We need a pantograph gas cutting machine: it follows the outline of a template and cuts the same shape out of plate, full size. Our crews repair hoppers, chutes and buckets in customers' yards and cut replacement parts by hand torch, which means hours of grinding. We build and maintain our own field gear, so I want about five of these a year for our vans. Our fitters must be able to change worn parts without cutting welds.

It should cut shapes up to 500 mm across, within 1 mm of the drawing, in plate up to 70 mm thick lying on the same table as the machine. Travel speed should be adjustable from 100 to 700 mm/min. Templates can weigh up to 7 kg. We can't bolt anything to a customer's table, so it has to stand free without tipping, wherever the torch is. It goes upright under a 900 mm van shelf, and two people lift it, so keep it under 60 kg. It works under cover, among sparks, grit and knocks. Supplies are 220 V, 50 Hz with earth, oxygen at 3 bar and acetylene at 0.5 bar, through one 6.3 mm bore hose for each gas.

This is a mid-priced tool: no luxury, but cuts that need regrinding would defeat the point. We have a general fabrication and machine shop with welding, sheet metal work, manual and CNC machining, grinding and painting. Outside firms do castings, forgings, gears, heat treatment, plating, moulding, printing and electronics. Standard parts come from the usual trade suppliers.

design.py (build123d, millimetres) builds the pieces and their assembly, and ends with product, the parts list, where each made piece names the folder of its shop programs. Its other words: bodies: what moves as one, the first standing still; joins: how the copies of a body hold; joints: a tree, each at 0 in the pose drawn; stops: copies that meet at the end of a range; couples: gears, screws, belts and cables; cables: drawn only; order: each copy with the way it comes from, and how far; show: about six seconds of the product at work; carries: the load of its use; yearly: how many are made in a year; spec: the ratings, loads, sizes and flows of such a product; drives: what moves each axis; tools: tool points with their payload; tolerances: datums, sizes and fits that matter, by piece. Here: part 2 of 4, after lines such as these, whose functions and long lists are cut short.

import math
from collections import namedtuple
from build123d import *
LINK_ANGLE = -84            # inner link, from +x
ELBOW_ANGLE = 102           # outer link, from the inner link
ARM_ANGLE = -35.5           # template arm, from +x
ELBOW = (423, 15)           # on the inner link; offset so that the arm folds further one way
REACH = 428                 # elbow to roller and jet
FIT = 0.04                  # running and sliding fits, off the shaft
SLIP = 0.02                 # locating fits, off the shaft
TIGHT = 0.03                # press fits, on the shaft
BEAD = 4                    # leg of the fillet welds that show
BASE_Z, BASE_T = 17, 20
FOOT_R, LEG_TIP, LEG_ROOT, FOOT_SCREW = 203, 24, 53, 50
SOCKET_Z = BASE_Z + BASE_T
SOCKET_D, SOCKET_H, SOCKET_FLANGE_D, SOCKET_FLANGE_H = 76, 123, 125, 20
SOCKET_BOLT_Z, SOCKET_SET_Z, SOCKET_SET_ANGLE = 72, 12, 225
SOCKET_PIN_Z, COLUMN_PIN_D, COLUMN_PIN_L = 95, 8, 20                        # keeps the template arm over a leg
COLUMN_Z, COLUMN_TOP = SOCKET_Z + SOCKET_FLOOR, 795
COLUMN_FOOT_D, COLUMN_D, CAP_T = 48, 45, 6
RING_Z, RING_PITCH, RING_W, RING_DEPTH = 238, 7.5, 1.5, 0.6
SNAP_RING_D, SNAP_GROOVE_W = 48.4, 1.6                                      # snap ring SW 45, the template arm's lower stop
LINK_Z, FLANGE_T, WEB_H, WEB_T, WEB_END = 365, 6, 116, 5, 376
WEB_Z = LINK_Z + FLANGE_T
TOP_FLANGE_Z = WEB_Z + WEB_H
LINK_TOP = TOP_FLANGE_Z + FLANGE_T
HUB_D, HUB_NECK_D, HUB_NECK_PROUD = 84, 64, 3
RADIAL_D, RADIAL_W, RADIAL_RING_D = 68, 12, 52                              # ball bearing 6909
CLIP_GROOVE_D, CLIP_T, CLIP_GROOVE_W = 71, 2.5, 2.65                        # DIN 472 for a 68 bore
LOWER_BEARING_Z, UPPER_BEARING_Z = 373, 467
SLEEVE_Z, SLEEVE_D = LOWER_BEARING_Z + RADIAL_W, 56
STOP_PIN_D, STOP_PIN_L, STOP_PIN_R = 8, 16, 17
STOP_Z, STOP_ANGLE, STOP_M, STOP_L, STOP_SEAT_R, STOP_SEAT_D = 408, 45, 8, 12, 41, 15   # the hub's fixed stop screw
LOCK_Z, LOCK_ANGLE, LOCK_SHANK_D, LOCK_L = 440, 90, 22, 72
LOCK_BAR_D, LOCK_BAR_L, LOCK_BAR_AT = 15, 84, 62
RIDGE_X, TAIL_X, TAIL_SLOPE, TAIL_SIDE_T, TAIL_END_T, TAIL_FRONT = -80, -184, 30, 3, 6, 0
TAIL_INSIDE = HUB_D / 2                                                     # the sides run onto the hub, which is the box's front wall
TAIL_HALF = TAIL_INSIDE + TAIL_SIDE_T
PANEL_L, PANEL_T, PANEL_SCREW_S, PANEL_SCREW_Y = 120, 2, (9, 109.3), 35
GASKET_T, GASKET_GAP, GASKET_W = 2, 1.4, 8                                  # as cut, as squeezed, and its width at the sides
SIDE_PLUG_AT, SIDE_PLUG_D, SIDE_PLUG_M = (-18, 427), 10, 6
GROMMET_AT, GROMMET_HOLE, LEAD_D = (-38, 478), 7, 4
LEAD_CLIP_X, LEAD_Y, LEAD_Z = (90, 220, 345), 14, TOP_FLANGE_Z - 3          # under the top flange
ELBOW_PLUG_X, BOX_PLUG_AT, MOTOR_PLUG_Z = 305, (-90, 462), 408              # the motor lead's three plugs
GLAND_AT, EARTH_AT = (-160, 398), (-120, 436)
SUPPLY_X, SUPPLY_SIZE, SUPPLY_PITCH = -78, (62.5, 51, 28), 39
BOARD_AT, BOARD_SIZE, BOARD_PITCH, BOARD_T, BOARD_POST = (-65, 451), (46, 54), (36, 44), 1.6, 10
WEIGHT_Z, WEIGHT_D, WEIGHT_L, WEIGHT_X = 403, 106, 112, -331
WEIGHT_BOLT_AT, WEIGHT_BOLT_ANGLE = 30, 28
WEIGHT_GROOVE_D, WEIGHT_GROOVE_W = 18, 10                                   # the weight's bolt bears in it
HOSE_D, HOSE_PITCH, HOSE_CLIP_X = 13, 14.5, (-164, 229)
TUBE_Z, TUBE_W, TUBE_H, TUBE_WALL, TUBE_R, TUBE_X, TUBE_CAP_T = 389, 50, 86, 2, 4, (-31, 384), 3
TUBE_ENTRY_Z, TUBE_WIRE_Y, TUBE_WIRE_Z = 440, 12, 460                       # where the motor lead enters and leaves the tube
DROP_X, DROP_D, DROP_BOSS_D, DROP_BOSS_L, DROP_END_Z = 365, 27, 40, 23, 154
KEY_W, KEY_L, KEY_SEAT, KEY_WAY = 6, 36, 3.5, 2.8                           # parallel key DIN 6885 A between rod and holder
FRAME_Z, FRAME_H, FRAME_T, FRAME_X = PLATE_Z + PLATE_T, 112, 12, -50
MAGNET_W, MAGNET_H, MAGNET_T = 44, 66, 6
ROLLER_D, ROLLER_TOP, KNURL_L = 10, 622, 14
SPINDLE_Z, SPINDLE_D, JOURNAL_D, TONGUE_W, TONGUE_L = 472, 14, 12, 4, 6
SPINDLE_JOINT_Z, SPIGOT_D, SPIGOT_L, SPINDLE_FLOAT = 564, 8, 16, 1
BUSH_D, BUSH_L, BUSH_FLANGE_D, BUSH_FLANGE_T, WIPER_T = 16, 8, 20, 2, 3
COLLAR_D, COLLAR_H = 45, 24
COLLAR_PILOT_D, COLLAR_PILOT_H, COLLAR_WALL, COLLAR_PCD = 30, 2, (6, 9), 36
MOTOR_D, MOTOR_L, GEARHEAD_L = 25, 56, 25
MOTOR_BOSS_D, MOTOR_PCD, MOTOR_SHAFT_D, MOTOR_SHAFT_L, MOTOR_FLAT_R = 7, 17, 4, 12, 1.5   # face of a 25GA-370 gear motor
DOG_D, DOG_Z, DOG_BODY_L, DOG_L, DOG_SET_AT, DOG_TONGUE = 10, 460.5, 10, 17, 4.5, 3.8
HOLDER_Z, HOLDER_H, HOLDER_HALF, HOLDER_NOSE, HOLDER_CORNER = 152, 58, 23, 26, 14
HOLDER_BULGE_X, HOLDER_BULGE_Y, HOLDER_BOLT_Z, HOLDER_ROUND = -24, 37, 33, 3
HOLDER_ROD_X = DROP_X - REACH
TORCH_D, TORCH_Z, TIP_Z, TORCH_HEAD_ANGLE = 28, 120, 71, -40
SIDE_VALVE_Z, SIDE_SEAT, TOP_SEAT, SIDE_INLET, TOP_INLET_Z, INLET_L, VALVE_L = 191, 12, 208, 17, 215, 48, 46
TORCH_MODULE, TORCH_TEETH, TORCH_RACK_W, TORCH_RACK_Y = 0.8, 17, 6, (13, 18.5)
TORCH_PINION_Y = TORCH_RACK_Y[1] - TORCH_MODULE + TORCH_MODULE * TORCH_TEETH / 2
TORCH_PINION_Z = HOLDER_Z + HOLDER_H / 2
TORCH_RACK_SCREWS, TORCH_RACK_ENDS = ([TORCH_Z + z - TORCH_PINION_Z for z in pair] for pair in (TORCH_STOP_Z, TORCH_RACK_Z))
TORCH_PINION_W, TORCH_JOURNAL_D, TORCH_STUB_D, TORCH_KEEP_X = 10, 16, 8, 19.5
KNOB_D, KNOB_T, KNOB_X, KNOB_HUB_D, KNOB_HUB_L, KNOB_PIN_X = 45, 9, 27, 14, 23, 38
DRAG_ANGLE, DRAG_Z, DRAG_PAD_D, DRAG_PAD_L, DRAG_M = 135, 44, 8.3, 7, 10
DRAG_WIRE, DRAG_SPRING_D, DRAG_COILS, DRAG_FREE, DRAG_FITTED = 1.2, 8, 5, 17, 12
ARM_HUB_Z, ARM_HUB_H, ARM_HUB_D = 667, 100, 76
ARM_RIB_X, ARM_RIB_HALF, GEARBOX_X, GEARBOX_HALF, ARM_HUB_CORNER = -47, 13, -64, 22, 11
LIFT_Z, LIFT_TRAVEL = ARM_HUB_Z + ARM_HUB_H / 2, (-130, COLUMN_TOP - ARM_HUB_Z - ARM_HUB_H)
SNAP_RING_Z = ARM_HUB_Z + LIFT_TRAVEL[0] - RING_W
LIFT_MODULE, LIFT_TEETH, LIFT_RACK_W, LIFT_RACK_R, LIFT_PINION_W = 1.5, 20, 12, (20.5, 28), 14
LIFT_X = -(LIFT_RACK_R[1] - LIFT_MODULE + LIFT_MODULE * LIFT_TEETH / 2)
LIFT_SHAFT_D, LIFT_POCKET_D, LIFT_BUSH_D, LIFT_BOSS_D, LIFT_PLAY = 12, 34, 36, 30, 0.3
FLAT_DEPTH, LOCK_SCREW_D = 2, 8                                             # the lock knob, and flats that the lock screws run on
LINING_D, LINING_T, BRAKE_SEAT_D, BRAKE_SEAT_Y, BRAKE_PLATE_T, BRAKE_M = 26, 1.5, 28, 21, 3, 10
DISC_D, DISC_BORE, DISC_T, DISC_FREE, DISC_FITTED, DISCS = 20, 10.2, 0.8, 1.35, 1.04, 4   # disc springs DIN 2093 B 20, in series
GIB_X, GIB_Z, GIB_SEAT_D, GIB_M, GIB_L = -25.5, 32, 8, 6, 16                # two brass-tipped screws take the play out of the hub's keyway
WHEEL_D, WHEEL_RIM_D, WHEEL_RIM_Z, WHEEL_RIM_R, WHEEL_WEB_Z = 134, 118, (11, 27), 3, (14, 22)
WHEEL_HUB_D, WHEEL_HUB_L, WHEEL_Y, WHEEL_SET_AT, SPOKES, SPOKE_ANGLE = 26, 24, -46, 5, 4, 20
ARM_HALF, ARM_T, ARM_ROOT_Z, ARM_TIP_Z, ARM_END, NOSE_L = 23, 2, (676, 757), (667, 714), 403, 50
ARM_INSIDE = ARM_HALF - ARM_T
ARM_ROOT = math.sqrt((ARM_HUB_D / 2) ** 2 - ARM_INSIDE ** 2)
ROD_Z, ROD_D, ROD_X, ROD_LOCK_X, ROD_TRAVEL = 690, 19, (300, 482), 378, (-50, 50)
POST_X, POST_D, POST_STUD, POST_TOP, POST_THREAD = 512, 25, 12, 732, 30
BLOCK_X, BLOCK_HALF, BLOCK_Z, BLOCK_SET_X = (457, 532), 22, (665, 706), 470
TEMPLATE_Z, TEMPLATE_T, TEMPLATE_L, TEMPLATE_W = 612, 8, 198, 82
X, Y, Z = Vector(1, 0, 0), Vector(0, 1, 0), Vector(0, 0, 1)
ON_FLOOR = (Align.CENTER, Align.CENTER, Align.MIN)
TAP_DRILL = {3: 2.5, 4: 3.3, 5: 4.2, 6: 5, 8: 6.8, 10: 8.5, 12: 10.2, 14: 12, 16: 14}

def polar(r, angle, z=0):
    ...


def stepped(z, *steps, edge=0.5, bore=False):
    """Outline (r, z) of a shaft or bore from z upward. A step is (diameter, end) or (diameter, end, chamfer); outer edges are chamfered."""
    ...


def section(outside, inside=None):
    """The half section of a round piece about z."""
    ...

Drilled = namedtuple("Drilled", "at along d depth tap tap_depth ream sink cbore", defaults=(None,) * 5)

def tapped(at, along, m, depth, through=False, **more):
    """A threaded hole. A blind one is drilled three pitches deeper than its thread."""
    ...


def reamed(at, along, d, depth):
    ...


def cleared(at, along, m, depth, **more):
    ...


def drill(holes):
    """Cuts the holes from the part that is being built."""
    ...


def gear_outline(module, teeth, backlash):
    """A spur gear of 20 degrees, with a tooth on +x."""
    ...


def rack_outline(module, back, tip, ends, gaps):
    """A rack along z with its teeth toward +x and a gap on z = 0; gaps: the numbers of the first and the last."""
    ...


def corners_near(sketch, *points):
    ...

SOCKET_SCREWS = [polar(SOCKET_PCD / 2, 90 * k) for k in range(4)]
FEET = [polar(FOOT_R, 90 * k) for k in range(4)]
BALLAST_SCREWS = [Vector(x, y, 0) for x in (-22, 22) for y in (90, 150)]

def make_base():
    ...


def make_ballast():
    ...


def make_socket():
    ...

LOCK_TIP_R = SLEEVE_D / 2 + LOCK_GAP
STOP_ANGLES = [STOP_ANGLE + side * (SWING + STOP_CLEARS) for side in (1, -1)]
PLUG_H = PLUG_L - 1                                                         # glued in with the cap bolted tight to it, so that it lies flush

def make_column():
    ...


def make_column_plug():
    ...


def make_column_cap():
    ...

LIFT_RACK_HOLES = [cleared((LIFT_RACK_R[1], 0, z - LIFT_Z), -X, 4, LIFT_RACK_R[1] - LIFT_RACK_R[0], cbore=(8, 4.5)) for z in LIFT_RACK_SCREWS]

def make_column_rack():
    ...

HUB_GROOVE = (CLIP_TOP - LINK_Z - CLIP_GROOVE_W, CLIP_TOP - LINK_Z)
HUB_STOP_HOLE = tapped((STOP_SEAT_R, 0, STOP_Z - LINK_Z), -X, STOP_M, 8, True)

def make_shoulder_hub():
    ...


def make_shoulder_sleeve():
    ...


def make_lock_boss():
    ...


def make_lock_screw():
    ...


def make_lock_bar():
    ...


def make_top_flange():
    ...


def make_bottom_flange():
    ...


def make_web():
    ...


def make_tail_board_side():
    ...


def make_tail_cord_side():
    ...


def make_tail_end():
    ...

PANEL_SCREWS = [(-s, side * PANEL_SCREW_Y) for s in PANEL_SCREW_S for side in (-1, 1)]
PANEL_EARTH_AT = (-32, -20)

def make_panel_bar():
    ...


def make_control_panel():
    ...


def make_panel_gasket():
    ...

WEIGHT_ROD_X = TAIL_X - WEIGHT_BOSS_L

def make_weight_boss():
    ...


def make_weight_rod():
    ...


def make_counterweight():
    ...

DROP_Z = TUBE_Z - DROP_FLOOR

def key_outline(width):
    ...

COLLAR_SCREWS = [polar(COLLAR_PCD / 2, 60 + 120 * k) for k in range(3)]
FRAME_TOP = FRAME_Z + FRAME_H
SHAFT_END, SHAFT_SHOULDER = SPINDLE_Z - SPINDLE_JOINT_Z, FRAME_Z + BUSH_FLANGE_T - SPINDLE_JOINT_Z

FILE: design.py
SPINDLE_TOP = ROLLER_TOP - SPINDLE_JOINT_Z
SPINDLE_JOURNAL = (FRAME_TOP - FRAME_T - BUSH_FLANGE_T - SPINDLE_FLOAT - SPINDLE_JOINT_Z, FRAME_TOP + 1 - SPINDLE_JOINT_Z)
SPINDLE_OUT = stepped(-SPIGOT_L, (SPIGOT_D - SLIP, 0), (SPINDLE_D, SPINDLE_JOURNAL[0], 0.2), (JOURNAL_D - FIT, SPINDLE_JOURNAL[1], 0.4), (ROLLER_D, SPINDLE_TOP))
SHAFT_OUT = stepped(SHAFT_END, (JOURNAL_D - FIT, SHAFT_SHOULDER), (SPINDLE_D, 0, 0.2))
SHAFT_BORE = reamed((0, 0, 0), -Z, SPIGOT_D, SPIGOT_L + 2)._replace(sink=SPIGOT_D + 0.8)
SPINDLE_PIN_HOLE, SHAFT_PIN_HOLE = (Drilled(Vector(d / 2, 0, -SPIGOT_L / 2), -X, 3, d) for d in (SPIGOT_D, SPINDLE_D))


def make_roller_spindle():
    with BuildPart() as p:
        revolve(section(SPINDLE_OUT), Axis.Z)
        drill([SPINDLE_PIN_HOLE])
    return p.part


def make_spindle_shaft():
    with BuildPart() as p:
        revolve(section(SHAFT_OUT), Axis.Z)
        with Locations((0, 0, SHAFT_END)):
            Box(JOURNAL_D + 1, TONGUE_W, TONGUE_L, align=ON_FLOOR, mode=Mode.SUBTRACT)
        drill([SHAFT_BORE, SHAFT_PIN_HOLE])
    return p.part


COLLAR_OUT = stepped(0, (COLLAR_D, COLLAR_H), (COLLAR_PILOT_D - FIT, COLLAR_H + COLLAR_PILOT_H))
COLLAR_IN = stepped(0, (MOTOR_D + 0.15, COLLAR_WALL[0]), (DOG_D + 1, COLLAR_WALL[1], 0), (MOTOR_D + 1, COLLAR_H + COLLAR_PILOT_H, 0), bore=True)
MOTOR_SCREWS = [Vector(side * MOTOR_PCD / 2, 0, 0) for side in (-1, 1)]
COLLAR_HOLES = [*(cleared(p, Z, 3, COLLAR_H, cbore=(6, 6)) for p in COLLAR_SCREWS), *(cleared(p + Z * COLLAR_WALL[0], Z, 3, COLLAR_WALL[1] - COLLAR_WALL[0]) for p in MOTOR_SCREWS)]


def make_motor_collar():
    with BuildPart() as p:
        revolve(section(COLLAR_OUT, COLLAR_IN), Axis.Z)
        drill(COLLAR_HOLES)
    return p.part


# The dog stays on the motor's shaft and passes through the collar; its tongue turns the spindle and lets it float.
DOG_OUT, DOG_BORE = stepped(0, (DOG_D, DOG_L)), reamed((0, 0, 0), Z, MOTOR_SHAFT_D, 9.3)
DOG_HOLES = [tapped((DOG_D / 2, 0, DOG_SET_AT), -X, 3, 3.5, True)]


def make_drive_dog():
    with BuildPart() as p:
        revolve(section(DOG_OUT), Axis.Z)
        with Locations([(0, side * (DOG_TONGUE + DOG_D) / 2, DOG_BODY_L) for side in (-1, 1)]):
            Box(DOG_D, DOG_D, DOG_L, align=ON_FLOOR, mode=Mode.SUBTRACT)
        drill([DOG_BORE, *DOG_HOLES])
    return p.part


# ================================================================ torch holder
TORCH_KEYWAY = (TORCH_RACK_W + 0.2, TORCH_RACK_Y[1] + 0.3)
ROD_KEYWAY = (KEY_W + SLIP, DROP_D / 2 + KEY_WAY)
DRAG_FACE_R = (HOLDER_BULGE_Y - HOLDER_BULGE_X) / math.sqrt(2)
PINION_FLOOR = -TORCH_PINION_W / 2
HOLDER_PINION_AT = Vector(HOLDER_NOSE, TORCH_PINION_Y, HOLDER_H / 2)
HOLDER_HOLES = [tapped((HOLDER_ROD_X - HOLDER_HALF, 0, HOLDER_BOLT_Z), X, 6, 11, True),
                tapped((0, -HOLDER_HALF, HOLDER_H / 2 - 4), Y, 6, 10, True),
                tapped((TORCH_KEEP_X, HOLDER_BULGE_Y, HOLDER_H / 2), -Y, 4, 6, True),
                Drilled(polar(DRAG_FACE_R + 0.5, DRAG_ANGLE, DRAG_Z), -polar(1, DRAG_ANGLE), TAP_DRILL[DRAG_M], DRAG_FACE_R - TORCH_D / 2 + 2, DRAG_M, 13),
                reamed(HOLDER_PINION_AT - X * (HOLDER_NOSE - PINION_FLOOR), -X, TORCH_STUB_D, 11)]


def holder_outline():
    with BuildSketch() as s:
        with BuildLine():
            Polyline((HOLDER_ROD_X, -HOLDER_HALF), (HOLDER_NOSE, -HOLDER_HALF), (HOLDER_NOSE, HOLDER_BULGE_Y), (HOLDER_BULGE_X, HOLDER_BULGE_Y),
                     (HOLDER_BULGE_X - HOLDER_BULGE_Y + HOLDER_HALF, HOLDER_HALF), (HOLDER_ROD_X, HOLDER_HALF))
            CenterArc((HOLDER_ROD_X, 0), HOLDER_HALF, 90, 180)
        make_face()
        fillet(corners_near(s, (HOLDER_NOSE, -HOLDER_HALF), (HOLDER_BULGE_X, HOLDER_BULGE_Y), (HOLDER_BULGE_X - HOLDER_BULGE_Y + HOLDER_HALF, HOLDER_HALF)), HOLDER_CORNER)
        fillet(corners_near(s, (HOLDER_NOSE, HOLDER_BULGE_Y)), HOLDER_ROUND + 0.5)
    return s.sketch


def make_torch_holder():
    with BuildPart() as p:
        extrude(holder_outline(), HOLDER_H, dir=Z)
        fillet(p.edges().group_by(Axis.Z)[0], HOLDER_ROUND)
        for x, d in ((0, TORCH_D), (HOLDER_ROD_X, DROP_D)):
            with Locations((x, 0)):
                Hole(d / 2)
        chamfer([*(e for w in p.faces().sort_by(Axis.Z)[0].inner_wires() for e in w.edges()), *p.edges().group_by(Axis.Z)[-1]], 0.8)
        Box(*TORCH_KEYWAY, HOLDER_H, align=(Align.CENTER, Align.MIN, Align.MIN), mode=Mode.SUBTRACT)
        with Locations((HOLDER_ROD_X, 0)):
            Box(ROD_KEYWAY[1], ROD_KEYWAY[0], HOLDER_H, align=(Align.MIN, Align.CENTER, Align.MIN), mode=Mode.SUBTRACT)
        with Locations(Plane(HOLDER_PINION_AT, z_dir=X)):
            CounterSinkHole(TORCH_JOURNAL_D / 2, TORCH_JOURNAL_D / 2 + 0.5, HOLDER_NOSE - PINION_FLOOR, 90)
        drill(HOLDER_HOLES)
    return p.part


DRAG_PAD_OUT = stepped(0, (DRAG_PAD_D, DRAG_PAD_L))


def make_drag_pad():
    with BuildPart() as p:
        revolve(section(DRAG_PAD_OUT), Axis.Z)
    return p.part


def make_drag_spring():
    with BuildPart() as p:
        Cylinder(DRAG_SPRING_D / 2, DRAG_FITTED, align=ON_FLOOR)
        Hole(DRAG_SPRING_D / 2 - DRAG_WIRE)
    return p.part


TORCH_BACKLASH, LIFT_BACKLASH = 0.1, 0.15
TORCH_TEETH_Z = (PINION_FLOOR + 0.2, TORCH_PINION_W / 2)
TORCH_NECK, KEEP_GROOVE_D, KEEP_GROOVE = (11, 14.5), 12, (TORCH_KEEP_X - 2.1, TORCH_KEEP_X + 2.1)
TORCH_PINION_OUT = stepped(PINION_FLOOR - 9, (TORCH_STUB_D - FIT, TORCH_TEETH_Z[0]), (TORCH_MODULE * (TORCH_TEETH + 2), TORCH_TEETH_Z[1], 0), TORCH_NECK,
                           (TORCH_JOURNAL_D - FIT, KEEP_GROOVE[0], 0), (KEEP_GROOVE_D, KEEP_GROOVE[1]), (TORCH_JOURNAL_D - FIT, KNOB_X, 0), (TORCH_STUB_D - SLIP, KNOB_X + 18))
TORCH_PINION_HOLES = [Drilled(Vector(TORCH_STUB_D / 2, 0, KNOB_PIN_X), -X, 3, TORCH_STUB_D)]


def cut_teeth(module, teeth, backlash, span):
    """Cuts a gear's gaps from the blank that is being built."""
    gaps = Face(Wire.make_circle(module * (teeth / 2 + 2))) - gear_outline(module, teeth, backlash)
    extrude(gaps.moved(Pos(0, 0, span[0])), span[1] - span[0], dir=Z, mode=Mode.SUBTRACT)


def make_torch_pinion():
    with BuildPart() as p:
        revolve(section(TORCH_PINION_OUT), Axis.Z)
        cut_teeth(TORCH_MODULE, TORCH_TEETH, TORCH_BACKLASH, TORCH_TEETH_Z)
        drill(TORCH_PINION_HOLES)
    return p.part


KNOB_OUT = stepped(0, (KNOB_HUB_D, KNOB_HUB_L), (KNOB_D, KNOB_HUB_L + KNOB_T, 1.5))
KNOB_BORE = reamed((0, 0, 0), Z, TORCH_STUB_D, 21)
KNOB_HOLES = [Drilled(Vector(KNOB_HUB_D / 2, 0, KNOB_PIN_X - KNOB_X), -X, 3, KNOB_HUB_D)]


def make_torch_knob():
    with BuildPart() as p:
        revolve(section(KNOB_OUT), Axis.Z)
        drill([KNOB_BORE, *KNOB_HOLES])
    return p.part


# ================================================================ template arm
ARM_KEYWAY = (LIFT_RACK_W + FIT, LIFT_RACK_R[1] + 0.6)
POCKET_HALF = LIFT_PINION_W / 2 + LIFT_PLAY
POCKET_FLOOR = LIFT_PINION_W / 2 + LINING_T
GIBS = [Vector(GIB_X, LIFT_RACK_W / 2 + GIB_L, side * GIB_Z) for side in (-1, 1)]
ARM_HUB_SEATS = [(Vector(LIFT_X, BRAKE_SEAT_Y, 0), BRAKE_SEAT_D), *((at, GIB_SEAT_D) for at in GIBS)]
BUSH_SET_Y = -14.5                                                          # a set screw holds the bush, so that the pinion can be drawn
ARM_HUB_HOLES = [tapped((0, ARM_HUB_D / 2, 0), -Y, LOCK_SCREW_D, 17, True), reamed((LIFT_X, POCKET_FLOOR, 0), Y, LIFT_SHAFT_D, GEARBOX_HALF - POCKET_FLOOR),
                 tapped((GEARBOX_X, BUSH_SET_Y, 0), X, 4, 5, True), *(tapped(at, -Y, GIB_M, GIB_L, True) for at in GIBS)]


def arm_hub_outline(rear, half):
    """The hub with a rib or the pinion's box behind it."""
    with BuildSketch() as s:
        Circle(ARM_HUB_D / 2)
        Rectangle(-rear, 2 * half, align=(Align.MAX, Align.CENTER))
        meets = -math.sqrt((ARM_HUB_D / 2) ** 2 - half ** 2)
        fillet(corners_near(s, (meets, half), (meets, -half)), ARM_HUB_CORNER)
        fillet(corners_near(s, (rear, half), (rear, -half)), 2)
    return s.sketch


def make_arm_hub():
    with BuildPart() as p:
        extrude(arm_hub_outline(ARM_RIB_X, ARM_RIB_HALF), ARM_HUB_H / 2, both=True)
        extrude(arm_hub_outline(GEARBOX_X, GEARBOX_HALF), GEARBOX_HALF, both=True)
        revolve(section(stepped(-ARM_HUB_H / 2, (COLUMN_D, ARM_HUB_H / 2), edge=0.8, bore=True)), Axis.Z, mode=Mode.SUBTRACT)
        Box(ARM_KEYWAY[1], ARM_KEYWAY[0], ARM_HUB_H, align=(Align.MAX, Align.CENTER, Align.CENTER), mode=Mode.SUBTRACT)
        for d, floor in ((LIFT_POCKET_D, POCKET_FLOOR), (LIFT_BUSH_D, -POCKET_HALF)):
            with Locations(Plane((LIFT_X, floor, 0), z_dir=-Y)):
                Cylinder(d / 2, ARM_HUB_D, align=ON_FLOOR, mode=Mode.SUBTRACT)
        for at, d in ARM_HUB_SEATS:
            with Locations(Plane(at, z_dir=Y)):
                Cylinder(d / 2, ARM_HUB_D / 2, align=ON_FLOOR, mode=Mode.SUBTRACT)
        drill(ARM_HUB_HOLES)
    return p.part


# Pinion, bush and handwheel: z runs from the rack's middle toward the handwheel.
LIFT_SHAFT_END = -WHEEL_Y + WHEEL_HUB_L
LIFT_TEETH_Z = (-LIFT_PINION_W / 2, LIFT_PINION_W / 2)
BRAKE_PLATE_Z = -BRAKE_SEAT_Y - LINING_T - BRAKE_PLATE_T
BRAKE_NUT_Z = BRAKE_PLATE_Z - DISCS * DISC_FITTED
BRAKE_THREAD = (BRAKE_NUT_Z - 14, BRAKE_NUT_Z + 2.3)
LIFT_PINION_OUT = stepped(BRAKE_THREAD[0], (BRAKE_M, BRAKE_PLATE_Z + 1, 1), (LIFT_SHAFT_D - FIT, LIFT_TEETH_Z[0], 0.3), (LIFT_MODULE * (LIFT_TEETH + 2), LIFT_TEETH_Z[1], 0),
                          (LIFT_SHAFT_D - FIT, LIFT_SHAFT_END))
LIFT_FLATS = [(-WHEEL_Y + 1, -WHEEL_Y + 2 * WHEEL_SET_AT - 1), (BRAKE_NUT_Z, -BRAKE_SEAT_Y - 0.5)]   # for the handwheel's screw and the brake's plate
LIFT_FLAT_R = LIFT_SHAFT_D / 2 - 1
LIFT_BUSH_OUT = stepped(POCKET_HALF, (LIFT_BUSH_D - SLIP, GEARBOX_HALF), (LIFT_BOSS_D, -WHEEL_Y - 0.5))
LIFT_BUSH_IN = stepped(POCKET_HALF, (LIFT_SHAFT_D, -WHEEL_Y - 0.5), edge=0.3, bore=True)


def make_lift_pinion():
    with BuildPart() as p:
        revolve(section(LIFT_PINION_OUT), Axis.Z)
        cut_teeth(LIFT_MODULE, LIFT_TEETH, LIFT_BACKLASH, LIFT_TEETH_Z)
        for start, end in LIFT_FLATS:
            with Locations((0, LIFT_FLAT_R, start)):
                Box(LIFT_SHAFT_D, 2, end - start, align=(Align.CENTER, Align.MIN, Align.MIN), mode=Mode.SUBTRACT)
    return p.part


def make_brake_plate():
    """It turns with the pinion by its flat, so the lining cannot work the nut loose."""
    with BuildPart() as p:
        with BuildSketch():
            Circle(LINING_D / 2)
            Circle(LIFT_SHAFT_D / 2 + 0.1, mode=Mode.SUBTRACT)
            with Locations((0, LIFT_FLAT_R + 0.1)):
                Rectangle(LIFT_SHAFT_D, 2, align=(Align.CENTER, Align.MIN))
        extrude(amount=BRAKE_PLATE_T)
    return p.part


def make_pinion_bush():
    with BuildPart() as p:
        revolve(section(LIFT_BUSH_OUT, LIFT_BUSH_IN), Axis.Z)
    return p.part


WHEEL_BORE = reamed((0, 0, 0), Z, LIFT_SHAFT_D, WHEEL_HUB_L)
WHEEL_HOLES = [tapped((0, WHEEL_HUB_D / 2, WHEEL_SET_AT), -Y, 5, 8, True)]


def wheel_windows():
    with BuildSketch() as s:
        Circle(WHEEL_RIM_D / 2 - 1)
        Circle(WHEEL_HUB_D / 2 + 2, mode=Mode.SUBTRACT)
        with PolarLocations(0, SPOKES, SPOKE_ANGLE):
            Polygon((0, -8), (WHEEL_D / 2, -4), (WHEEL_D / 2, 4), (0, 8), align=None, mode=Mode.SUBTRACT)
        fillet(s.vertices(), 3.5)
    return s.sketch


def make_handwheel():
    with BuildPart() as p:
        with BuildSketch(Plane.XZ):
            with Locations((WHEEL_RIM_D / 2, WHEEL_RIM_Z[0])):
                RectangleRounded((WHEEL_D - WHEEL_RIM_D) / 2, WHEEL_RIM_Z[1] - WHEEL_RIM_Z[0], WHEEL_RIM_R, align=(Align.MIN, Align.MIN))
        revolve(axis=Axis.Z)
        with BuildSketch(Plane.XY.offset(WHEEL_WEB_Z[0])):
            Circle(WHEEL_RIM_D / 2 + 1)
            add(wheel_windows(), mode=Mode.SUBTRACT)
        extrude(amount=WHEEL_WEB_Z[1] - WHEEL_WEB_Z[0])
        revolve(section(stepped(0, (WHEEL_HUB_D, WHEEL_HUB_L), edge=1)), Axis.Z)
        drill([WHEEL_BORE, *WHEEL_HOLES])
    return p.part


NOSE_X = ARM_END - NOSE_L
ARM_SLOPES = [math.degrees(math.atan2(tip - root, ARM_END - ARM_ROOT)) for root, tip in zip(ARM_ROOT_Z, ARM_TIP_Z)]


def arm_edge(x, top):
    """Height of the arm's upper or lower edge above the rod."""
    return ARM_ROOT_Z[top] + (x - ARM_ROOT) * math.tan(math.radians(ARM_SLOPES[top])) - ROD_Z


def arm_outline(start, end):
    with BuildSketch() as s:
        Polygon((start, arm_edge(start, 0)), (end, arm_edge(end, 0)), (end, arm_edge(end, 1)), (start, arm_edge(start, 1)), align=None)
    return s.sketch


def make_arm_side():
    with BuildPart() as p:
        extrude(arm_outline(ARM_ROOT, NOSE_X), ARM_T)
    return p.part


def arm_strip(top):
    """The strip between the arm's sides, hollowed to the hub; x = 0 is the sides' root."""
    slope = math.radians(ARM_SLOPES[top])
    length = (NOSE_X - ARM_ROOT) / math.cos(slope) - ARM_T * abs(math.tan(slope)) * (not top)
    with BuildPart() as p:
        with BuildSketch():
            with Locations((1, 0)):
                Rectangle(length - 1, 2 * ARM_INSIDE, align=(Align.MIN, Align.CENTER))
            with Locations((ARM_T * abs(math.tan(slope)) * top - ARM_ROOT, 0)):
                Circle(ARM_HUB_D / 2, mode=Mode.SUBTRACT)
        extrude(amount=ARM_T)
    return p.part


def make_arm_top():
    return arm_strip(1)


def make_arm_bottom():
    return arm_strip(0)


NOSE_HOLES = [reamed((ARM_END, 0, 0), -X, ROD_D, NOSE_L), tapped((ROD_LOCK_X, 0, arm_edge(ARM_END, 0)), Z, LOCK_SCREW_D, 16, True)]


def make_arm_nose():
    with BuildPart() as p:
        extrude(Plane.XZ * arm_outline(NOSE_X, ARM_END), ARM_HALF, both=True)
        drill(NOSE_HOLES)
    return p.part


ROD_OUT = stepped(ROD_X[0], (ROD_D - FIT, ROD_X[1]), edge=1)
ROD_FLATS = [[ROD_LOCK_X - t - math.copysign(LOCK_SCREW_D / 2, t) for t in reversed(ROD_TRAVEL)], [BLOCK_SET_X - 5, BLOCK_SET_X + 5]]
ROD_FLAT_R = ROD_D / 2 - FLAT_DEPTH


def make_extension_rod():
    with BuildPart() as p:
        revolve(section(ROD_OUT), Axis.Z)
        for start, end in ROD_FLATS:
            with Locations((ROD_FLAT_R, 0, start)):
                Box(5, ROD_D, end - start, align=(Align.MIN, Align.CENTER, Align.MIN), mode=Mode.SUBTRACT)
    return p.part


BLOCK_H = BLOCK_Z[1] - BLOCK_Z[0]
BLOCK_HOLES = [Drilled(Vector(0, 0, 0), Z, POST_STUD + 0.2, BLOCK_H), tapped((BLOCK_SET_X - POST_X, 0, 0), Z, 6, 17, True)]
BLOCK_BORE_AT, BLOCK_BORE_L = Vector(BLOCK_X[0] - POST_X, 0, ROD_Z - BLOCK_Z[0]), ROD_X[1] - BLOCK_X[0]


def block_outline():
    with BuildSketch() as s:
        with Locations((sum(BLOCK_X) / 2 - POST_X, 0)):
            RectangleRounded(BLOCK_X[1] - BLOCK_X[0], 2 * BLOCK_HALF, 1)
    return s.sketch


def make_holder_block():
    with BuildPart() as p:
        extrude(block_outline(), BLOCK_H)
        with Locations(Plane(BLOCK_BORE_AT, z_dir=X)):
            Cylinder(ROD_D / 2, BLOCK_BORE_L, align=ON_FLOOR, mode=Mode.SUBTRACT)
        drill(BLOCK_HOLES)
    return p.part


POST_Z = TEMPLATE_Z + TEMPLATE_T
POST_L = POST_TOP - POST_Z
POST_OUT = stepped(0, (POST_D, BLOCK_Z[0] - POST_Z), (POST_STUD, POST_L - POST_THREAD - 4, 0), (POST_STUD - 2.6, POST_L - POST_THREAD), (POST_STUD, POST_L, 1.2))
POST_END_HOLE = tapped((0, 0, 0), Z, 8, 15)                                 # the template's screw
TEMPLATE_HOLE = cleared((0, 0, 0), Z, 8, TEMPLATE_T, sink=18)


def make_template_post():
    with BuildPart() as p:
        revolve(section(POST_OUT), Axis.Z)
        drill([POST_END_HOLE])
    return p.part


def template_outline():
    with BuildSketch() as s:
        SlotOverall(TEMPLATE_L, TEMPLATE_W)
    return s.sketch


def make_template():
    with BuildPart() as p:
        extrude(template_outline(), TEMPLATE_T)
        drill([TEMPLATE_HOLE])
    return p.part


# ================================================================ weld beads
WEB_WELD_X = HUB_D / 2


def make_web_weld():
    with BuildPart() as p:
        with BuildSketch():
            with BuildLine():
                Polyline((0, BEAD), (0, 0), (BEAD, 0))
                SagittaArc((0, BEAD), (BEAD, 0), BEAD / 8)
            make_face()
        extrude(amount=(WEB_END - WEB_WELD_X) / 2, both=True)
    return p.part


def make_hub_weld():
    with BuildPart() as p:
        with BuildSketch():
            with Locations((TAIL_FRONT, BEAD - TAIL_HALF)):
                Ellipse(1.5 * BEAD, BEAD)
            with Locations((TAIL_FRONT, 0)):
                Rectangle(HUB_D, 2 * HUB_D, align=(Align.MAX, Align.CENTER), mode=Mode.SUBTRACT)
            Circle(HUB_D / 2, mode=Mode.SUBTRACT)
        extrude(amount=WEB_H)
    return p.part


def make_arm_weld():
    with BuildPart() as p:
        with BuildSketch():
            with Locations((ARM_ROOT - 1, ARM_HALF - 1)):
                Circle(BEAD + 1)
            with Locations((ARM_ROOT, ARM_HALF)):
                Rectangle(ARM_HUB_D, ARM_HUB_D, align=(Align.MIN, Align.MAX), mode=Mode.SUBTRACT)
            with Locations((0, ARM_INSIDE + 0.5)):
                Rectangle(ARM_HUB_D, ARM_HUB_D, align=(Align.CENTER, Align.MAX), mode=Mode.SUBTRACT)
            Circle(ARM_HUB_D / 2, mode=Mode.SUBTRACT)
        extrude(amount=(ARM_ROOT_Z[1] - ARM_ROOT_Z[0]) / 2, both=True)
    return p.part


# ================================================================ bought parts
def hexagon(across_flats, z, height, mode=Mode.ADD):
    extrude(Face(Wire.make_polygon([polar(across_flats / math.sqrt(3), 60 * k, z) for k in range(6)])), height, dir=Z, mode=mode)


def shank(m, length):
    c = min(0.12 * m, 0.6)
    return [(m / 2 - c, -length), (m / 2, c - length), (m / 2, 0)]


def turned(outside, inside=None):
    with BuildPart() as p:
        revolve(section(outside, inside), Axis.Z)
    return p.part


def ring(bore, d, height, edge=0):
    return turned(stepped(0, (d, height), edge=edge), stepped(0, (bore, height), edge=edge, bore=True))


def socket_screw(outline, key, depth):
    with BuildPart() as p:
        revolve(section(outline), Axis.Z)
        hexagon(key, outline[-1][1] - depth, depth, Mode.SUBTRACT)
    return p.part


def cap_screw(m, length):
    head, key = {3: (5.5, 2.5), 4: (7, 3), 5: (8.5, 4), 8: (13, 6)}[m]
    return socket_screw([*shank(m, length), (head / 2, 0), (head / 2, 0.9 * m), (head / 2 - 0.09 * m, m)], key, 0.55 * m)


def button_screw(m, length):
    return socket_screw([*shank(m, length), (0.95 * m, 0), (0.95 * m, 0.08 * m), (0.86 * m, 0.22 * m), (0.65 * m, 0.43 * m), (0.42 * m, 0.55 * m)], 0.64 * m, 0.35 * m)


def sunk_screw(m, length):
    return socket_screw([*shank(m, length)[:2], (m / 2, -0.62 * m), (1.12 * m, 0)], 0.63 * m, 0.44 * m)


def set_screw(m, length):
    return socket_screw(shank(m, length), m / 2, 0.6 * m)


def hex_blank(flats, height):
    with BuildPart() as p:
        hexagon(flats, 0, height)
        c = 0.062 * flats
        revolve(section([(flats / 2, 0), (flats * 0.58, c), (flats * 0.58, height - c), (flats / 2, height)]), Axis.Z, mode=Mode.INTERSECT)
    return p.part


def hex_bolt(m, length):
    with BuildPart() as p:
        add(hex_blank(*{6: (10, 4), 8: (13, 5.3), 14: (21, 8.8)}[m]))
        revolve(section(shank(m, length)), Axis.Z)
    return p.part

def nut(m, flats, height):
    with BuildPart() as p:
        add(hex_blank(flats, height))
        Hole(m / 2)
    return p.part


def dowel(d, length):
    return turned(stepped(0, (d, length), edge=0.1 * d))


def spring_pin(d, length):
    """As it sits, closed down by its hole."""
    with BuildPart() as p:
        revolve(section(stepped(0, (d, length), edge=0.1 * d), stepped(0, (0.6 * d, length), edge=0)), Axis.Z)
        Box(d, 0.1 * d, length, align=(Align.MIN, Align.CENTER, Align.MIN), mode=Mode.SUBTRACT)
    return p.part


def fluted_screw(m, length, head, height, flutes, flute_d):
    with BuildPart() as p:
        revolve(section([*shank(m, length), *stepped(0, (1.7 * m, height / 3, 0), (head, height), edge=1)]), Axis.Z)
        with PolarLocations(head / 2 + flute_d / 5, flutes):
            Hole(flute_d / 2)
    return p.part


def make_lock_nut():
    with BuildPart() as p:
        add(hex_blank(16, 8.4))
        revolve(section([(7.5, 8.4), (7.5, 10.3), (6.4, 11.4)]), Axis.Z)
        Hole(BRAKE_M / 2)
    return p.part


def make_brake_spring():
    """The stack of disc springs as it sits; it bears on its inner rims at both ends."""
    inner, outer, rise = DISC_BORE / 2, DISC_D / 2, DISC_FITTED - DISC_T
    with BuildPart() as p:
        for k in range(DISCS):
            low, high = (k * DISC_FITTED + rise * ((k + n) % 2) for n in (0, 1))
            revolve(section([(outer, high - 0.02), (outer, high + DISC_T + 0.02)], [(inner, max(low - 0.02, 0)), (inner, min(low + DISC_T + 0.02, DISCS * DISC_FITTED))]), Axis.Z)
    return p.part


def make_gib_screw():
    return socket_screw([(2.25, -GIB_L), (2.25, 2 - GIB_L), (GIB_M / 2, 2.5 - GIB_L), (GIB_M / 2, 0)], GIB_M / 2, 0.6 * GIB_M)


def make_side_plug():
    return socket_screw([*shank(SIDE_PLUG_M, TAIL_SIDE_T + 1), (SIDE_PLUG_D / 2, 0), (SIDE_PLUG_D / 2, 1.5), (SIDE_PLUG_D / 2 - 0.5, 2)], 3, 2.5)


def make_holder_key():
    with BuildPart() as p:
        extrude(key_outline(KEY_W), KEY_W, dir=X)
    return p.part


def make_spindle_bush():
    return turned(stepped(-BUSH_L, (BUSH_D + TIGHT, 0), (BUSH_FLANGE_D, BUSH_FLANGE_T, 0.3)), stepped(-BUSH_L, (JOURNAL_D, BUSH_FLANGE_T), edge=0.3, bore=True))


def make_spindle_wiper():
    lip = JOURNAL_D / 2
    return turned(stepped(0, (BUSH_D + 0.3, WIPER_T), edge=0.3), [(lip + 0.3, 0), (lip + 0.3, 1), (lip - FIT, WIPER_T - 0.8), (lip - FIT, WIPER_T)])


def make_snap_ring():
    with BuildPart() as p:
        add(ring(COLUMN_D - 2 * RING_DEPTH, SNAP_RING_D, RING_W))
        Box(SNAP_RING_D, 3, RING_W, align=(Align.MAX, Align.CENTER, Align.MIN), mode=Mode.SUBTRACT)
    return p.part


def make_circlip():
    with BuildPart() as p:
        with BuildSketch():
            Circle(CLIP_GROOVE_D / 2 - 0.02)
            with Locations((1.2, 0)):
                Circle(RADIAL_D / 2 - 3.2, mode=Mode.SUBTRACT)
            with Locations([(RADIAL_D / 2 - 3.4, side * 10) for side in (-1, 1)]):
                Circle(3.2)
                Circle(1.5, mode=Mode.SUBTRACT)
            Rectangle(CLIP_GROOVE_D, 13, align=(Align.MIN, Align.CENTER), mode=Mode.SUBTRACT)
        extrude(amount=CLIP_T)
    return p.part


MOTOR_TERMINALS = [Vector(0, side * 8.5, -MOTOR_L - 2) for side in (-1, 1)]


def make_gearmotor():
    with BuildPart() as p:
        revolve(section(stepped(-MOTOR_L, (MOTOR_D - 0.6, -GEARHEAD_L, 1), (MOTOR_D, 0), (MOTOR_BOSS_D, 2.5, 0.3), edge=0)), Axis.Z)
        with Locations(MOTOR_TERMINALS):
            Box(2.8, 0.8, 2, align=ON_FLOOR)
        with Locations((0, 0, -8)):
            Cylinder(MOTOR_SHAFT_D / 2 + 0.02, 11, align=ON_FLOOR, mode=Mode.SUBTRACT)
        with Locations([s - Z * 4.5 for s in MOTOR_SCREWS]):
            Cylinder(1.5, 4.5, align=ON_FLOOR, mode=Mode.SUBTRACT)
    return p.part


def make_gearmotor_shaft():
    with BuildPart() as p:
        revolve(section(stepped(-8, (MOTOR_SHAFT_D - SLIP, MOTOR_SHAFT_L), edge=0.3)), Axis.Z)
        with Locations((MOTOR_FLAT_R, 0, MOTOR_SHAFT_L - 8)):
            Box(2, MOTOR_SHAFT_D, 8, align=(Align.MIN, Align.CENTER, Align.MIN), mode=Mode.SUBTRACT)
    return p.part


def make_magnet():
    with BuildPart() as p:
        Box(MAGNET_W, MAGNET_T, MAGNET_H, align=(Align.CENTER, Align.MIN, Align.MIN))
        chamfer(p.edges().filter_by(Axis.Z), 0.5)
    return p.part


# The torch: hoses come from -y, preheat valves stand to both sides and the cutting oxygen valve on top.
# It comes leak-tested with its rack brazed on. The stop screws end in the rack; no hole enters the barrel.
VALVE_SEATS = [Plane((0, 0, TOP_SEAT), z_dir=Z), Plane((SIDE_SEAT, 0, SIDE_VALVE_Z), z_dir=X), Plane((-SIDE_SEAT, 0, SIDE_VALVE_Z), z_dir=-X)]
INLETS = [Vector(0, -INLET_L, TOP_INLET_Z), Vector(SIDE_INLET, -INLET_L, SIDE_VALVE_Z), Vector(-SIDE_INLET, -INLET_L, SIDE_VALVE_Z)]
TIP_SEAT, NUT_M, VALVE_THREAD, GAS_D = 10, 20, (12, 26), 4                  # seats and gas ways
RACK_SIDE = 90 - TORCH_HEAD_ANGLE
TORCH_RACK_GAPS = (-15, 35)
TORCH_RACK_TAPS = [tapped((TORCH_RACK_Y[1], 0, z), -X, 3, TORCH_RACK_Y[1] - TORCH_RACK_Y[0], True) for z in TORCH_RACK_SCREWS]


def passage(a, b, d):
    a, b = Vector(a), Vector(b)
    add(Solid.make_cylinder(d / 2, (b - a).length, Plane(a, z_dir=b - a)), mode=Mode.SUBTRACT)


def make_torch():
    mixer = Vector(0, 7, SIDE_VALVE_Z)
    with BuildPart() as p:
        revolve(section(stepped(0, (TORCH_D - 0.1, SIDE_VALVE_Z - 14), (TORCH_D + 2, SIDE_VALVE_Z + 12), (22, TOP_INLET_Z + 9), edge=1)), Axis.Z)
        for seat in VALVE_SEATS:
            with Locations(seat):
                add(turned(stepped(-4, (19, 14, 1), (12, VALVE_THREAD[1], 0))))
            with Locations(seat.offset(17)):
                add(hex_blank(14, 8))
        for inlet in INLETS:
            with Locations(Plane(inlet, z_dir=Y)):
                add(turned(stepped(0, (HOSE_D + 2.5, 13), (10, 30, 0), (13, INLET_L, 0))))
            with Locations(Plane(inlet + Y * 16, z_dir=Y)):
                add(hex_blank(16, 12))
            with Locations(inlet + Vector(2, 5, HOSE_D / 2 + 3)):
                Cylinder(3, 16, rotation=(0, 90, 0))                        # the worm of the hose's clamp
        with Locations(Rot(0, 0, RACK_SIDE) * Pos(TORCH_RACK_Y[0], 0, TORCH_PINION_Z - TORCH_Z + TORCH_RACK_ENDS[0] - 0.5)):
            Box(3, TORCH_RACK_W + 0.1, TORCH_RACK_ENDS[1] - TORCH_RACK_ENDS[0] + 1, align=(Align.MIN, Align.CENTER, Align.MIN), mode=Mode.SUBTRACT)
        passage((0, 0, 0), (0, 0, TIP_SEAT), NUT_M)
        passage((0, 0, 0), (0, 0, TOP_SEAT), GAS_D)
        revolve(section(stepped(TIP_SEAT, (14, TIP_SEAT + 3), edge=0), stepped(TIP_SEAT, (7, TIP_SEAT + 3), edge=0)), Axis.Z, mode=Mode.SUBTRACT)
        passage((0, mixer.Y, TIP_SEAT + 1), mixer + Z * 2, GAS_D)
        for side in (-1, 1):
            passage((side * 6.8, 0, SIDE_VALVE_Z), (side * SIDE_SEAT, 0, SIDE_VALVE_Z), GAS_D)
            passage((side * 8.5, 0, SIDE_VALVE_Z), mixer, 3)
        for seat, inlet in zip(VALVE_SEATS, INLETS):
            passage(seat.origin, seat.offset(VALVE_THREAD[1]).origin, 8)
            passage(inlet, inlet + Y * INLET_L, GAS_D)
    return p.part


def make_torch_rack():
    with BuildPart() as p:
        extrude(rack_outline(TORCH_MODULE, *TORCH_RACK_Y, TORCH_RACK_ENDS, TORCH_RACK_GAPS), TORCH_RACK_W / 2, both=True)
        drill(TORCH_RACK_TAPS)
    return p.part


def make_torch_valve():
    with BuildPart() as p:
        revolve(section([(0.8, -2), (GAS_D / 2, 0), (2.6, 1), (2.6, VALVE_THREAD[0]), (4, VALVE_THREAD[0]), (4, VALVE_L - 13), *stepped(VALVE_L - 13, (21, VALVE_L), edge=2.5)]), Axis.Z)
        with PolarLocations(11.5, 8):
            Hole(2)
    return p.part


TIP_L, TIP_FLANGE = TORCH_Z + TIP_SEAT - TIP_Z, 3


def make_cutting_tip():
    with BuildPart() as p:
        revolve(section([(3.6, -TIP_L), (6.5, -TIP_L + 16), (6.5, -TIP_FLANGE), (9, -TIP_FLANGE), (9, 0)], [(0.6, -TIP_L), (0.6, -TIP_L + 10), (1.5, -TIP_L + 12), (1.5, 0)]), Axis.Z)
        for k in range(6):
            passage(polar(2.2, 60 * k, -TIP_L - 1), polar(4.8, 60 * k, 1), 1.2)
    return p.part


def make_tip_nut():
    with BuildPart() as p:
        with Locations((0, 0, -12)):
            add(hex_blank(21, 10))
        revolve(section(stepped(-14, (17, -1, 0), (NUT_M, TIP_SEAT - TIP_FLANGE))), Axis.Z)
        Hole(6.6)
    return p.part


Y_LEG, Y_ANGLE, JOINER_L = 24, 35, 32
Y_ENDS = [Vector(0, 0, -Y_LEG), *(Vector(side * math.sin(math.radians(Y_ANGLE)), 0, math.cos(math.radians(Y_ANGLE))) * Y_LEG for side in (-1, 1))]


def hose_fitting(ends):
    """Hose tails from the origin, each with its worm clamp."""
    with BuildPart() as p:
        Sphere(6)
        for end in ends:
            with Locations(Plane(end, x_dir=Y, z_dir=-end)):
                add(turned(stepped(0, (HOSE_D + 3, 9), (10, end.length, 0))))
                with Locations((HOSE_D / 2 + 3, 2, 4.5)):
                    Cylinder(3, 16, rotation=(90, 0, 0))
        for end in ends:
            passage(end * -0.05, end, 5)
    return p.part


SUPPLY_TERMINALS = [Vector(-SUPPLY_SIZE[0] / 2 - 6, 8 * (k - 2), 16) for k in range(5)]   # +V, -V, earth, N, L


def make_power_supply():
    with BuildPart() as p:
        Box(*SUPPLY_SIZE, align=ON_FLOOR)
        with Locations((-SUPPLY_SIZE[0] / 2, 0, 4)):
            Box(12, 42, 10, align=(Align.MAX, Align.CENTER, Align.MIN))
        with Locations([t - Z * 2 for t in SUPPLY_TERMINALS]):
            Cylinder(2.8, 2, align=ON_FLOOR)
        with Locations((0, 0, SUPPLY_SIZE[2])), GridLocations(8, 8, 7, 5):
            Hole(2.2, 1)
        with GridLocations(SUPPLY_PITCH, 0, 2, 1):
            Hole(1.5, 5.5)
    return p.part


SWITCH_LUGS = {(pole, k): Vector(4.5 * k, 2.4 * pole, -PANEL_T - 15) for pole in (-1, 1) for k in (-1, 0, 1)}
POT_LUGS = [Vector(15, y, -PANEL_T - 4) for y in (-5, 0, 5)]
FUSE_LUGS = [Vector(0, 0, -36), Vector(0, -4.6, -31)]


def make_toggle_switch():
    with BuildPart() as p:
        with Locations((0, 0, -PANEL_T)):
            Box(13, 12, 11, align=(Align.CENTER, Align.CENTER, Align.MAX))
        with Locations(list(SWITCH_LUGS.values())):
            Box(0.8, 2, 4, align=ON_FLOOR)
        revolve(section([(3, -PANEL_T), (3, 5), (1.4, 5), (1.9, 13.4), (1.2, 14.5), (0.3, 15)]), Axis.Z)
    return p.part


def make_potentiometer():
    with BuildPart() as p:
        revolve(section(stepped(-PANEL_T - 9, (17, -PANEL_T), (7, 4, 0)), [(0, -PANEL_T - 9), (0, -6), (3.02, -6), (3.02, 4)]), Axis.Z)
        with Locations(POT_LUGS):
            Box(10, 1.5, 0.6, align=(Align.MAX, Align.CENTER, Align.CENTER))
    return p.part


def make_speed_knob():
    with BuildPart() as p:
        revolve(section([(7, 4.5), (6, 14), (5, 15)], [(3, 4.5), (3, 12), (0, 12), (0, 15)]), Axis.Z)
        with Locations((4, 0, 15)):
            Box(6, 0.8, 1, mode=Mode.SUBTRACT)
    return p.part


def make_fuse_holder():
    with BuildPart() as p:
        revolve(section(stepped(-26, (10, -12), (12, 0, 0), (15, 2), (11, 5))), Axis.Z)
        for lug in FUSE_LUGS:
            with Locations(lug):
                Box(3, 0.8, 11, align=ON_FLOOR)
    return p.part


def make_gland():
    with BuildPart() as p:
        revolve(section([(8, -8), (8, 5.5), (10.5, 5.5), (10.5, 19), (8, 25)]), Axis.Z)
        hexagon(19, 0, 3.5)
        Hole(4)
    return p.part


def make_grommet():
    return turned(stepped(-1.5, (10, 0), (GROMMET_HOLE, TAIL_SIDE_T, 0), (10, TAIL_SIDE_T + 1.5), edge=0.4), stepped(-1.5, (LEAD_D, TAIL_SIDE_T + 1.5), edge=0.5, bore=True))


def make_lead_clip():
    with BuildPart() as p:
        Box(13, 13, 1, align=(Align.CENTER, Align.CENTER, Align.MAX))
        Box(8, LEAD_D + 3, 6, align=(Align.CENTER, Align.CENTER, Align.MAX))
        with Locations((0, 0, LEAD_Z - TOP_FLANGE_Z)):
            Cylinder(LEAD_D / 2, 13, rotation=(0, 90, 0), mode=Mode.SUBTRACT)
            Box(13, 0.7 * LEAD_D, 4, align=(Align.CENTER, Align.CENTER, Align.MAX), mode=Mode.SUBTRACT)
    return p.part


# A keyed two-pole plug and its socket. They part at x = 0; z = 0 is the face that the socket is stuck on.
SOCKET_TAIL, PLUG_TAIL = Vector(-14, 0, -3), Vector(8, 0, -3)


def plug_nose(play):
    with BuildSketch(Plane.YZ) as s:
        with Locations((0, PLUG_TAIL.Z)):
            Rectangle(6 + play, 3 + play)
            Rectangle(1.5 + play, 2.1 + play, align=(Align.CENTER, Align.MAX))
    return s.sketch


def make_lead_socket():
    with BuildPart() as p:
        Box(-SOCKET_TAIL.X, 8, -2 * SOCKET_TAIL.Z, align=(Align.MAX, Align.CENTER, Align.MAX))
        extrude(plug_nose(0.1), -PLUG_TAIL.X, mode=Mode.SUBTRACT)
    return p.part


def make_lead_plug():
    with BuildPart() as p:
        with Locations(PLUG_TAIL):
            Box(PLUG_TAIL.X, 7, 5, align=(Align.MAX, Align.CENTER, Align.CENTER))
        extrude(plug_nose(0), 0.5 - PLUG_TAIL.X)
    return p.part


def make_ring_terminal():
    with BuildPart() as p:
        with BuildSketch():
            Circle(4)
            Rectangle(14, 4, align=(Align.MIN, Align.CENTER))
            Circle(2.15, mode=Mode.SUBTRACT)
        extrude(amount=0.8)
        with Locations((11, 0, 2)):
            Cylinder(2, 6, rotation=(0, 90, 0))
    return p.part


def make_mains_plug():
    with BuildPart() as p:
        revolve(section([(6, 0), (7, 16), (16, 28), (18, 32), (18, 50)]), Axis.Z)
        with Locations([(0, side * 9.5, 50) for side in (-1, 1)]):
            Cylinder(2.4, 19, align=ON_FLOOR)
    return p.part


# ================================================================ where things stand
def facing(at, z_dir, x_dir=None):
    return Location(Plane(at, x_dir=x_dir, z_dir=z_dir) if x_dir else Plane(at, z_dir=z_dir))


def spot(place, *point):
    return list((place * Pos(*point)).position)


def way(place, *direction):
    return list((place * Pos(*direction)).position - place.position)


INNER = Rot(0, 0, LINK_ANGLE)
OUTER = INNER * Pos(*ELBOW) * Rot(0, 0, ELBOW_ANGLE)
TRACER = OUTER * Pos(REACH, 0)
TORCH = TRACER * Pos(0, 0, TORCH_Z) * Rot(0, 0, TORCH_HEAD_ANGLE)
ARM = Rot(0, 0, ARM_ANGLE)
STAND = Rot(0, 0, ARM_ANGLE + 90)                                           # base and socket: the leg on -y lies under the template arm, the ballast on +y
POST = ARM * Pos(POST_X, 0)
PANEL_SEAT = INNER * Pos(RIDGE_X, 0, LINK_TOP) * Rot(0, -TAIL_SLOPE, 0)
PANEL = PANEL_SEAT * Pos(0, 0, GASKET_GAP)
PANEL_FACE = PANEL * Pos(0, 0, PANEL_T)
BOARD = INNER * facing((BOARD_AT[0], -TAIL_INSIDE + BOARD_POST, BOARD_AT[1]), Y, -X)
SUPPLY = INNER * Pos(SUPPLY_X, 0, WEB_Z)
GLAND = INNER * facing((GLAND_AT[0], TAIL_HALF, GLAND_AT[1]), Y)
BOX_EARTH = INNER * facing((EARTH_AT[0], TAIL_INSIDE, EARTH_AT[1]), -Y, -Z)
BOX_BOND = BOX_EARTH * Pos(0, 0, 4) * Rot(0, 0, 40)                          # on top of the nut that holds the cord's earth alone
PANEL_EARTH = PANEL * facing((*PANEL_EARTH_AT, 0), -Z, Y)
LOCK = INNER * facing(polar(LOCK_TIP_R, LOCK_ANGLE, LOCK_Z), polar(1, LOCK_ANGLE), Z)
WEIGHT = INNER * facing((WEIGHT_X, 0, WEIGHT_Z), -X, Vector(0, -math.cos(math.radians(WEIGHT_BOLT_ANGLE)), -math.sin(math.radians(WEIGHT_BOLT_ANGLE))))
LIFT = ARM * facing((LIFT_X, 0, LIFT_Z), -Y, X)
TORCH_PINION = TRACER * facing((0, TORCH_PINION_Y, TORCH_PINION_Z), X, -Y)
DRAG = TRACER * facing(polar((TORCH_D - 0.1) / 2, DRAG_ANGLE, HOLDER_Z + DRAG_Z), polar(1, DRAG_ANGLE))
HUB = INNER * Pos(0, 0, LINK_Z) * Rot(0, 0, STOP_ANGLE)
DROP = OUTER * facing((DROP_X, 0, DROP_Z), -Z, X)
SPINDLE = TRACER * Pos(0, 0, SPINDLE_JOINT_Z)
ENTRY_CLIP = OUTER * facing((TUBE_X[0] + 6.5, TUBE_WALL - TUBE_W / 2, TUBE_ENTRY_Z), -Y, X)
LEAD_PLUGS = [INNER * facing((BOX_PLUG_AT[0], TAIL_INSIDE, BOX_PLUG_AT[1]), Y, -X), INNER * Pos(ELBOW_PLUG_X, LEAD_Y, TOP_FLANGE_Z),
              OUTER * facing((TUBE_X[1] + TUBE_CAP_T, TUBE_WIRE_Y, MOTOR_PLUG_Z), -X, -Z)]
HOSE_Y = INNER * facing((-315, -48, 108), Vector(0.1, 0.1, 1), Vector(1, 0, -0.1))
JOINER = INNER * facing((-253, -100, 96), Vector(0.1, 0.25, 1), Vector(1, 0, -0.1))
PLUG = INNER * facing((-360, 185, 18), -X, Z)

TRACK_R = (TEMPLATE_W + ROLLER_D) / 2 + 0.02
TO_ROLLER = TRACER.position - POST.position
TEMPLATE_ANGLE = math.degrees(math.atan2(TO_ROLLER.Y, TO_ROLLER.X) - math.acos(TRACK_R / TO_ROLLER.length)) - 90
TEMPLATE = Pos(POST.position) * Rot(0, 0, TEMPLATE_ANGLE)

if __name__ == "__main__":
    m3x6, m3x5, m4x8, m5x16 = button_screw(3, 6), cap_screw(3, 5), cap_screw(4, 8), cap_screw(5, 16)
    m8x20_hex, m8x20_sunk, m4_nut = hex_bolt(8, 20), sunk_screw(8, 20), nut(4, 7, 3.2)
    assembly = Compound(children=[
        STAND * Pos(0, 0, BASE_Z) * make_base(),  # Base-1
        *[STAND * Pos(p + Z * FOOT_SCREW) * s for s in [hex_bolt(14, FOOT_SCREW)] for p in FEET],  # Levelling screw
        STAND * Pos(0, 0, SOCKET_Z) * make_socket(),  # Socket-1
        *[STAND * facing(p + Z * BASE_Z, -Z) * s for s in [cap_screw(8, 30)] for p in SOCKET_SCREWS],  # Socket screw
        STAND * Pos(0, 0, SOCKET_Z) * make_ballast(),  # Ballast-1
        *[STAND * facing(p + Z * BASE_Z, -Z) * s for s in [cap_screw(8, 30)] for p in BALLAST_SCREWS],  # Ballast screw
        STAND * facing((-(COLUMN_FOOT_D - FIT) / 2 - 20, 0, SOCKET_Z + SOCKET_BOLT_Z), -X) * m8x20_hex,  # Column bolt-1
        STAND * facing(polar((COLUMN_FOOT_D - FIT) / 2 + 35, SOCKET_SET_ANGLE, SOCKET_Z + SOCKET_SET_Z), polar(1, SOCKET_SET_ANGLE)) * set_screw(8, 35),  # Column set screw-1
        STAND * facing((SOCKET_D / 2 - 0.5 - COLUMN_PIN_L, 0, SOCKET_Z + SOCKET_PIN_Z), X) * spring_pin(COLUMN_PIN_D, COLUMN_PIN_L),  # Column pin-1
        ARM * Pos(0, 0, COLUMN_Z) * make_column(),  # Column-1
        Pos(0, 0, COLUMN_TOP - PLUG_H) * make_column_plug(),  # Column plug-1
        Pos(0, 0, COLUMN_TOP) * make_column_cap(),  # Column cap-1
        Pos(0, 0, COLUMN_TOP + CAP_T) * m8x20_hex,  # Cap bolt-1
        ARM * Pos(0, 0, LIFT_Z) * Rot(0, 0, 180) * make_column_rack(),  # Column rack-1
        *[ARM * facing((-h.at.X + h.cbore[1], 0, h.at.Z + LIFT_Z), -X) * m4x8 for h in LIFT_RACK_HOLES],  # Column rack screw
        *[Pos(0, 0, z) * s for s in [ring(COLUMN_D, RADIAL_RING_D, RADIAL_W, 0.5)] for z in (LOWER_BEARING_Z, UPPER_BEARING_Z)],  # Shoulder bearing inner ring
        *[Pos(0, 0, z) * s for s in [ring(RADIAL_RING_D + 0.6, RADIAL_D, RADIAL_W, 0.5)] for z in (LOWER_BEARING_Z, UPPER_BEARING_Z)],  # Shoulder bearing outer ring
        ARM * Pos(0, 0, SLEEVE_Z) * make_shoulder_sleeve(),  # Shoulder sleeve-1
        *[ARM * facing(polar(STOP_PIN_R, a, STOP_Z), polar(1, a)) * s for s in [dowel(STOP_PIN_D, STOP_PIN_L)] for a in STOP_ANGLES],  # Stop pin
        ARM * Pos(0, 0, SNAP_RING_Z) * make_snap_ring(),  # Snap ring-1
        INNER * Pos(0, 0, LINK_Z + HUB_GROOVE[0]) * make_circlip(),  # Circlip-1
        HUB * make_shoulder_hub(),  # Shoulder hub-1
        HUB * facing(HUB_STOP_HOLE.at, X) * cap_screw(STOP_M, STOP_L),  # Stop screw-1
        INNER * facing((0, 0, LOCK_Z), polar(1, LOCK_ANGLE)) * make_lock_boss(),  # Lock boss-1
        LOCK * make_lock_screw(),  # Lock screw-1
        LOCK * facing((0, 0, LOCK_BAR_AT), X) * make_lock_bar(),  # Lock bar-1
        INNER * Pos(0, 0, LINK_Z) * make_bottom_flange(),  # Bottom flange-1
        INNER * Pos(0, 0, TOP_FLANGE_Z) * make_top_flange(),  # Top flange-1
        INNER * facing((0, WEB_T / 2, WEB_Z), -Y, X) * make_web(),  # Web-1
        *[INNER * facing(((WEB_WELD_X + WEB_END) / 2, side * WEB_T / 2, z), X * side * up, Y * side) * s for s in [make_web_weld()] for z, up in ((WEB_Z, 1), (TOP_FLANGE_Z, -1)) for side in (-1, 1)],  # Web weld
        INNER * facing((0, -TAIL_INSIDE, WEB_Z), -Y, X) * make_tail_board_side(),  # Tail board side-1
        INNER * Pos(0, 0, WEB_Z) * make_hub_weld(),  # Hub weld-1
        INNER * facing((SIDE_PLUG_AT[0], -TAIL_HALF, SIDE_PLUG_AT[1]), -Y) * make_side_plug(),  # Side plug-1
        INNER * facing((0, TAIL_HALF, WEB_Z), -Y, X) * make_tail_cord_side(),  # Tail cord side-1
        INNER * facing((TAIL_X, 0, WEB_Z), X, Y) * make_tail_end(),  # Tail end-1
        *[PANEL_SEAT * Pos(-s, 0) * bar for bar in [make_panel_bar()] for s in PANEL_SCREW_S],  # Panel bar
        INNER * facing((TAIL_X, 0, WEIGHT_Z), -X) * make_weight_boss(),  # Weight boss-1
        INNER * facing((WEIGHT_ROD_X, 0, WEIGHT_Z), -X, Z) * make_weight_rod(),  # Weight rod-1
        WEIGHT * make_counterweight(),  # Counterweight-1
        WEIGHT * facing((WEIGHT_GROOVE_D / 2 + 50, 0, WEIGHT_BOLT_AT), X) * hex_bolt(8, 50),  # Weight bolt-1
        PANEL * make_control_panel(),  # Control panel-1
        PANEL * Pos(0, 0, -GASKET_T) * make_panel_gasket(),  # Panel gasket-1
        *[PANEL_FACE * Pos(*p) * m4x8 for p in PANEL_SCREWS],  # Panel screw
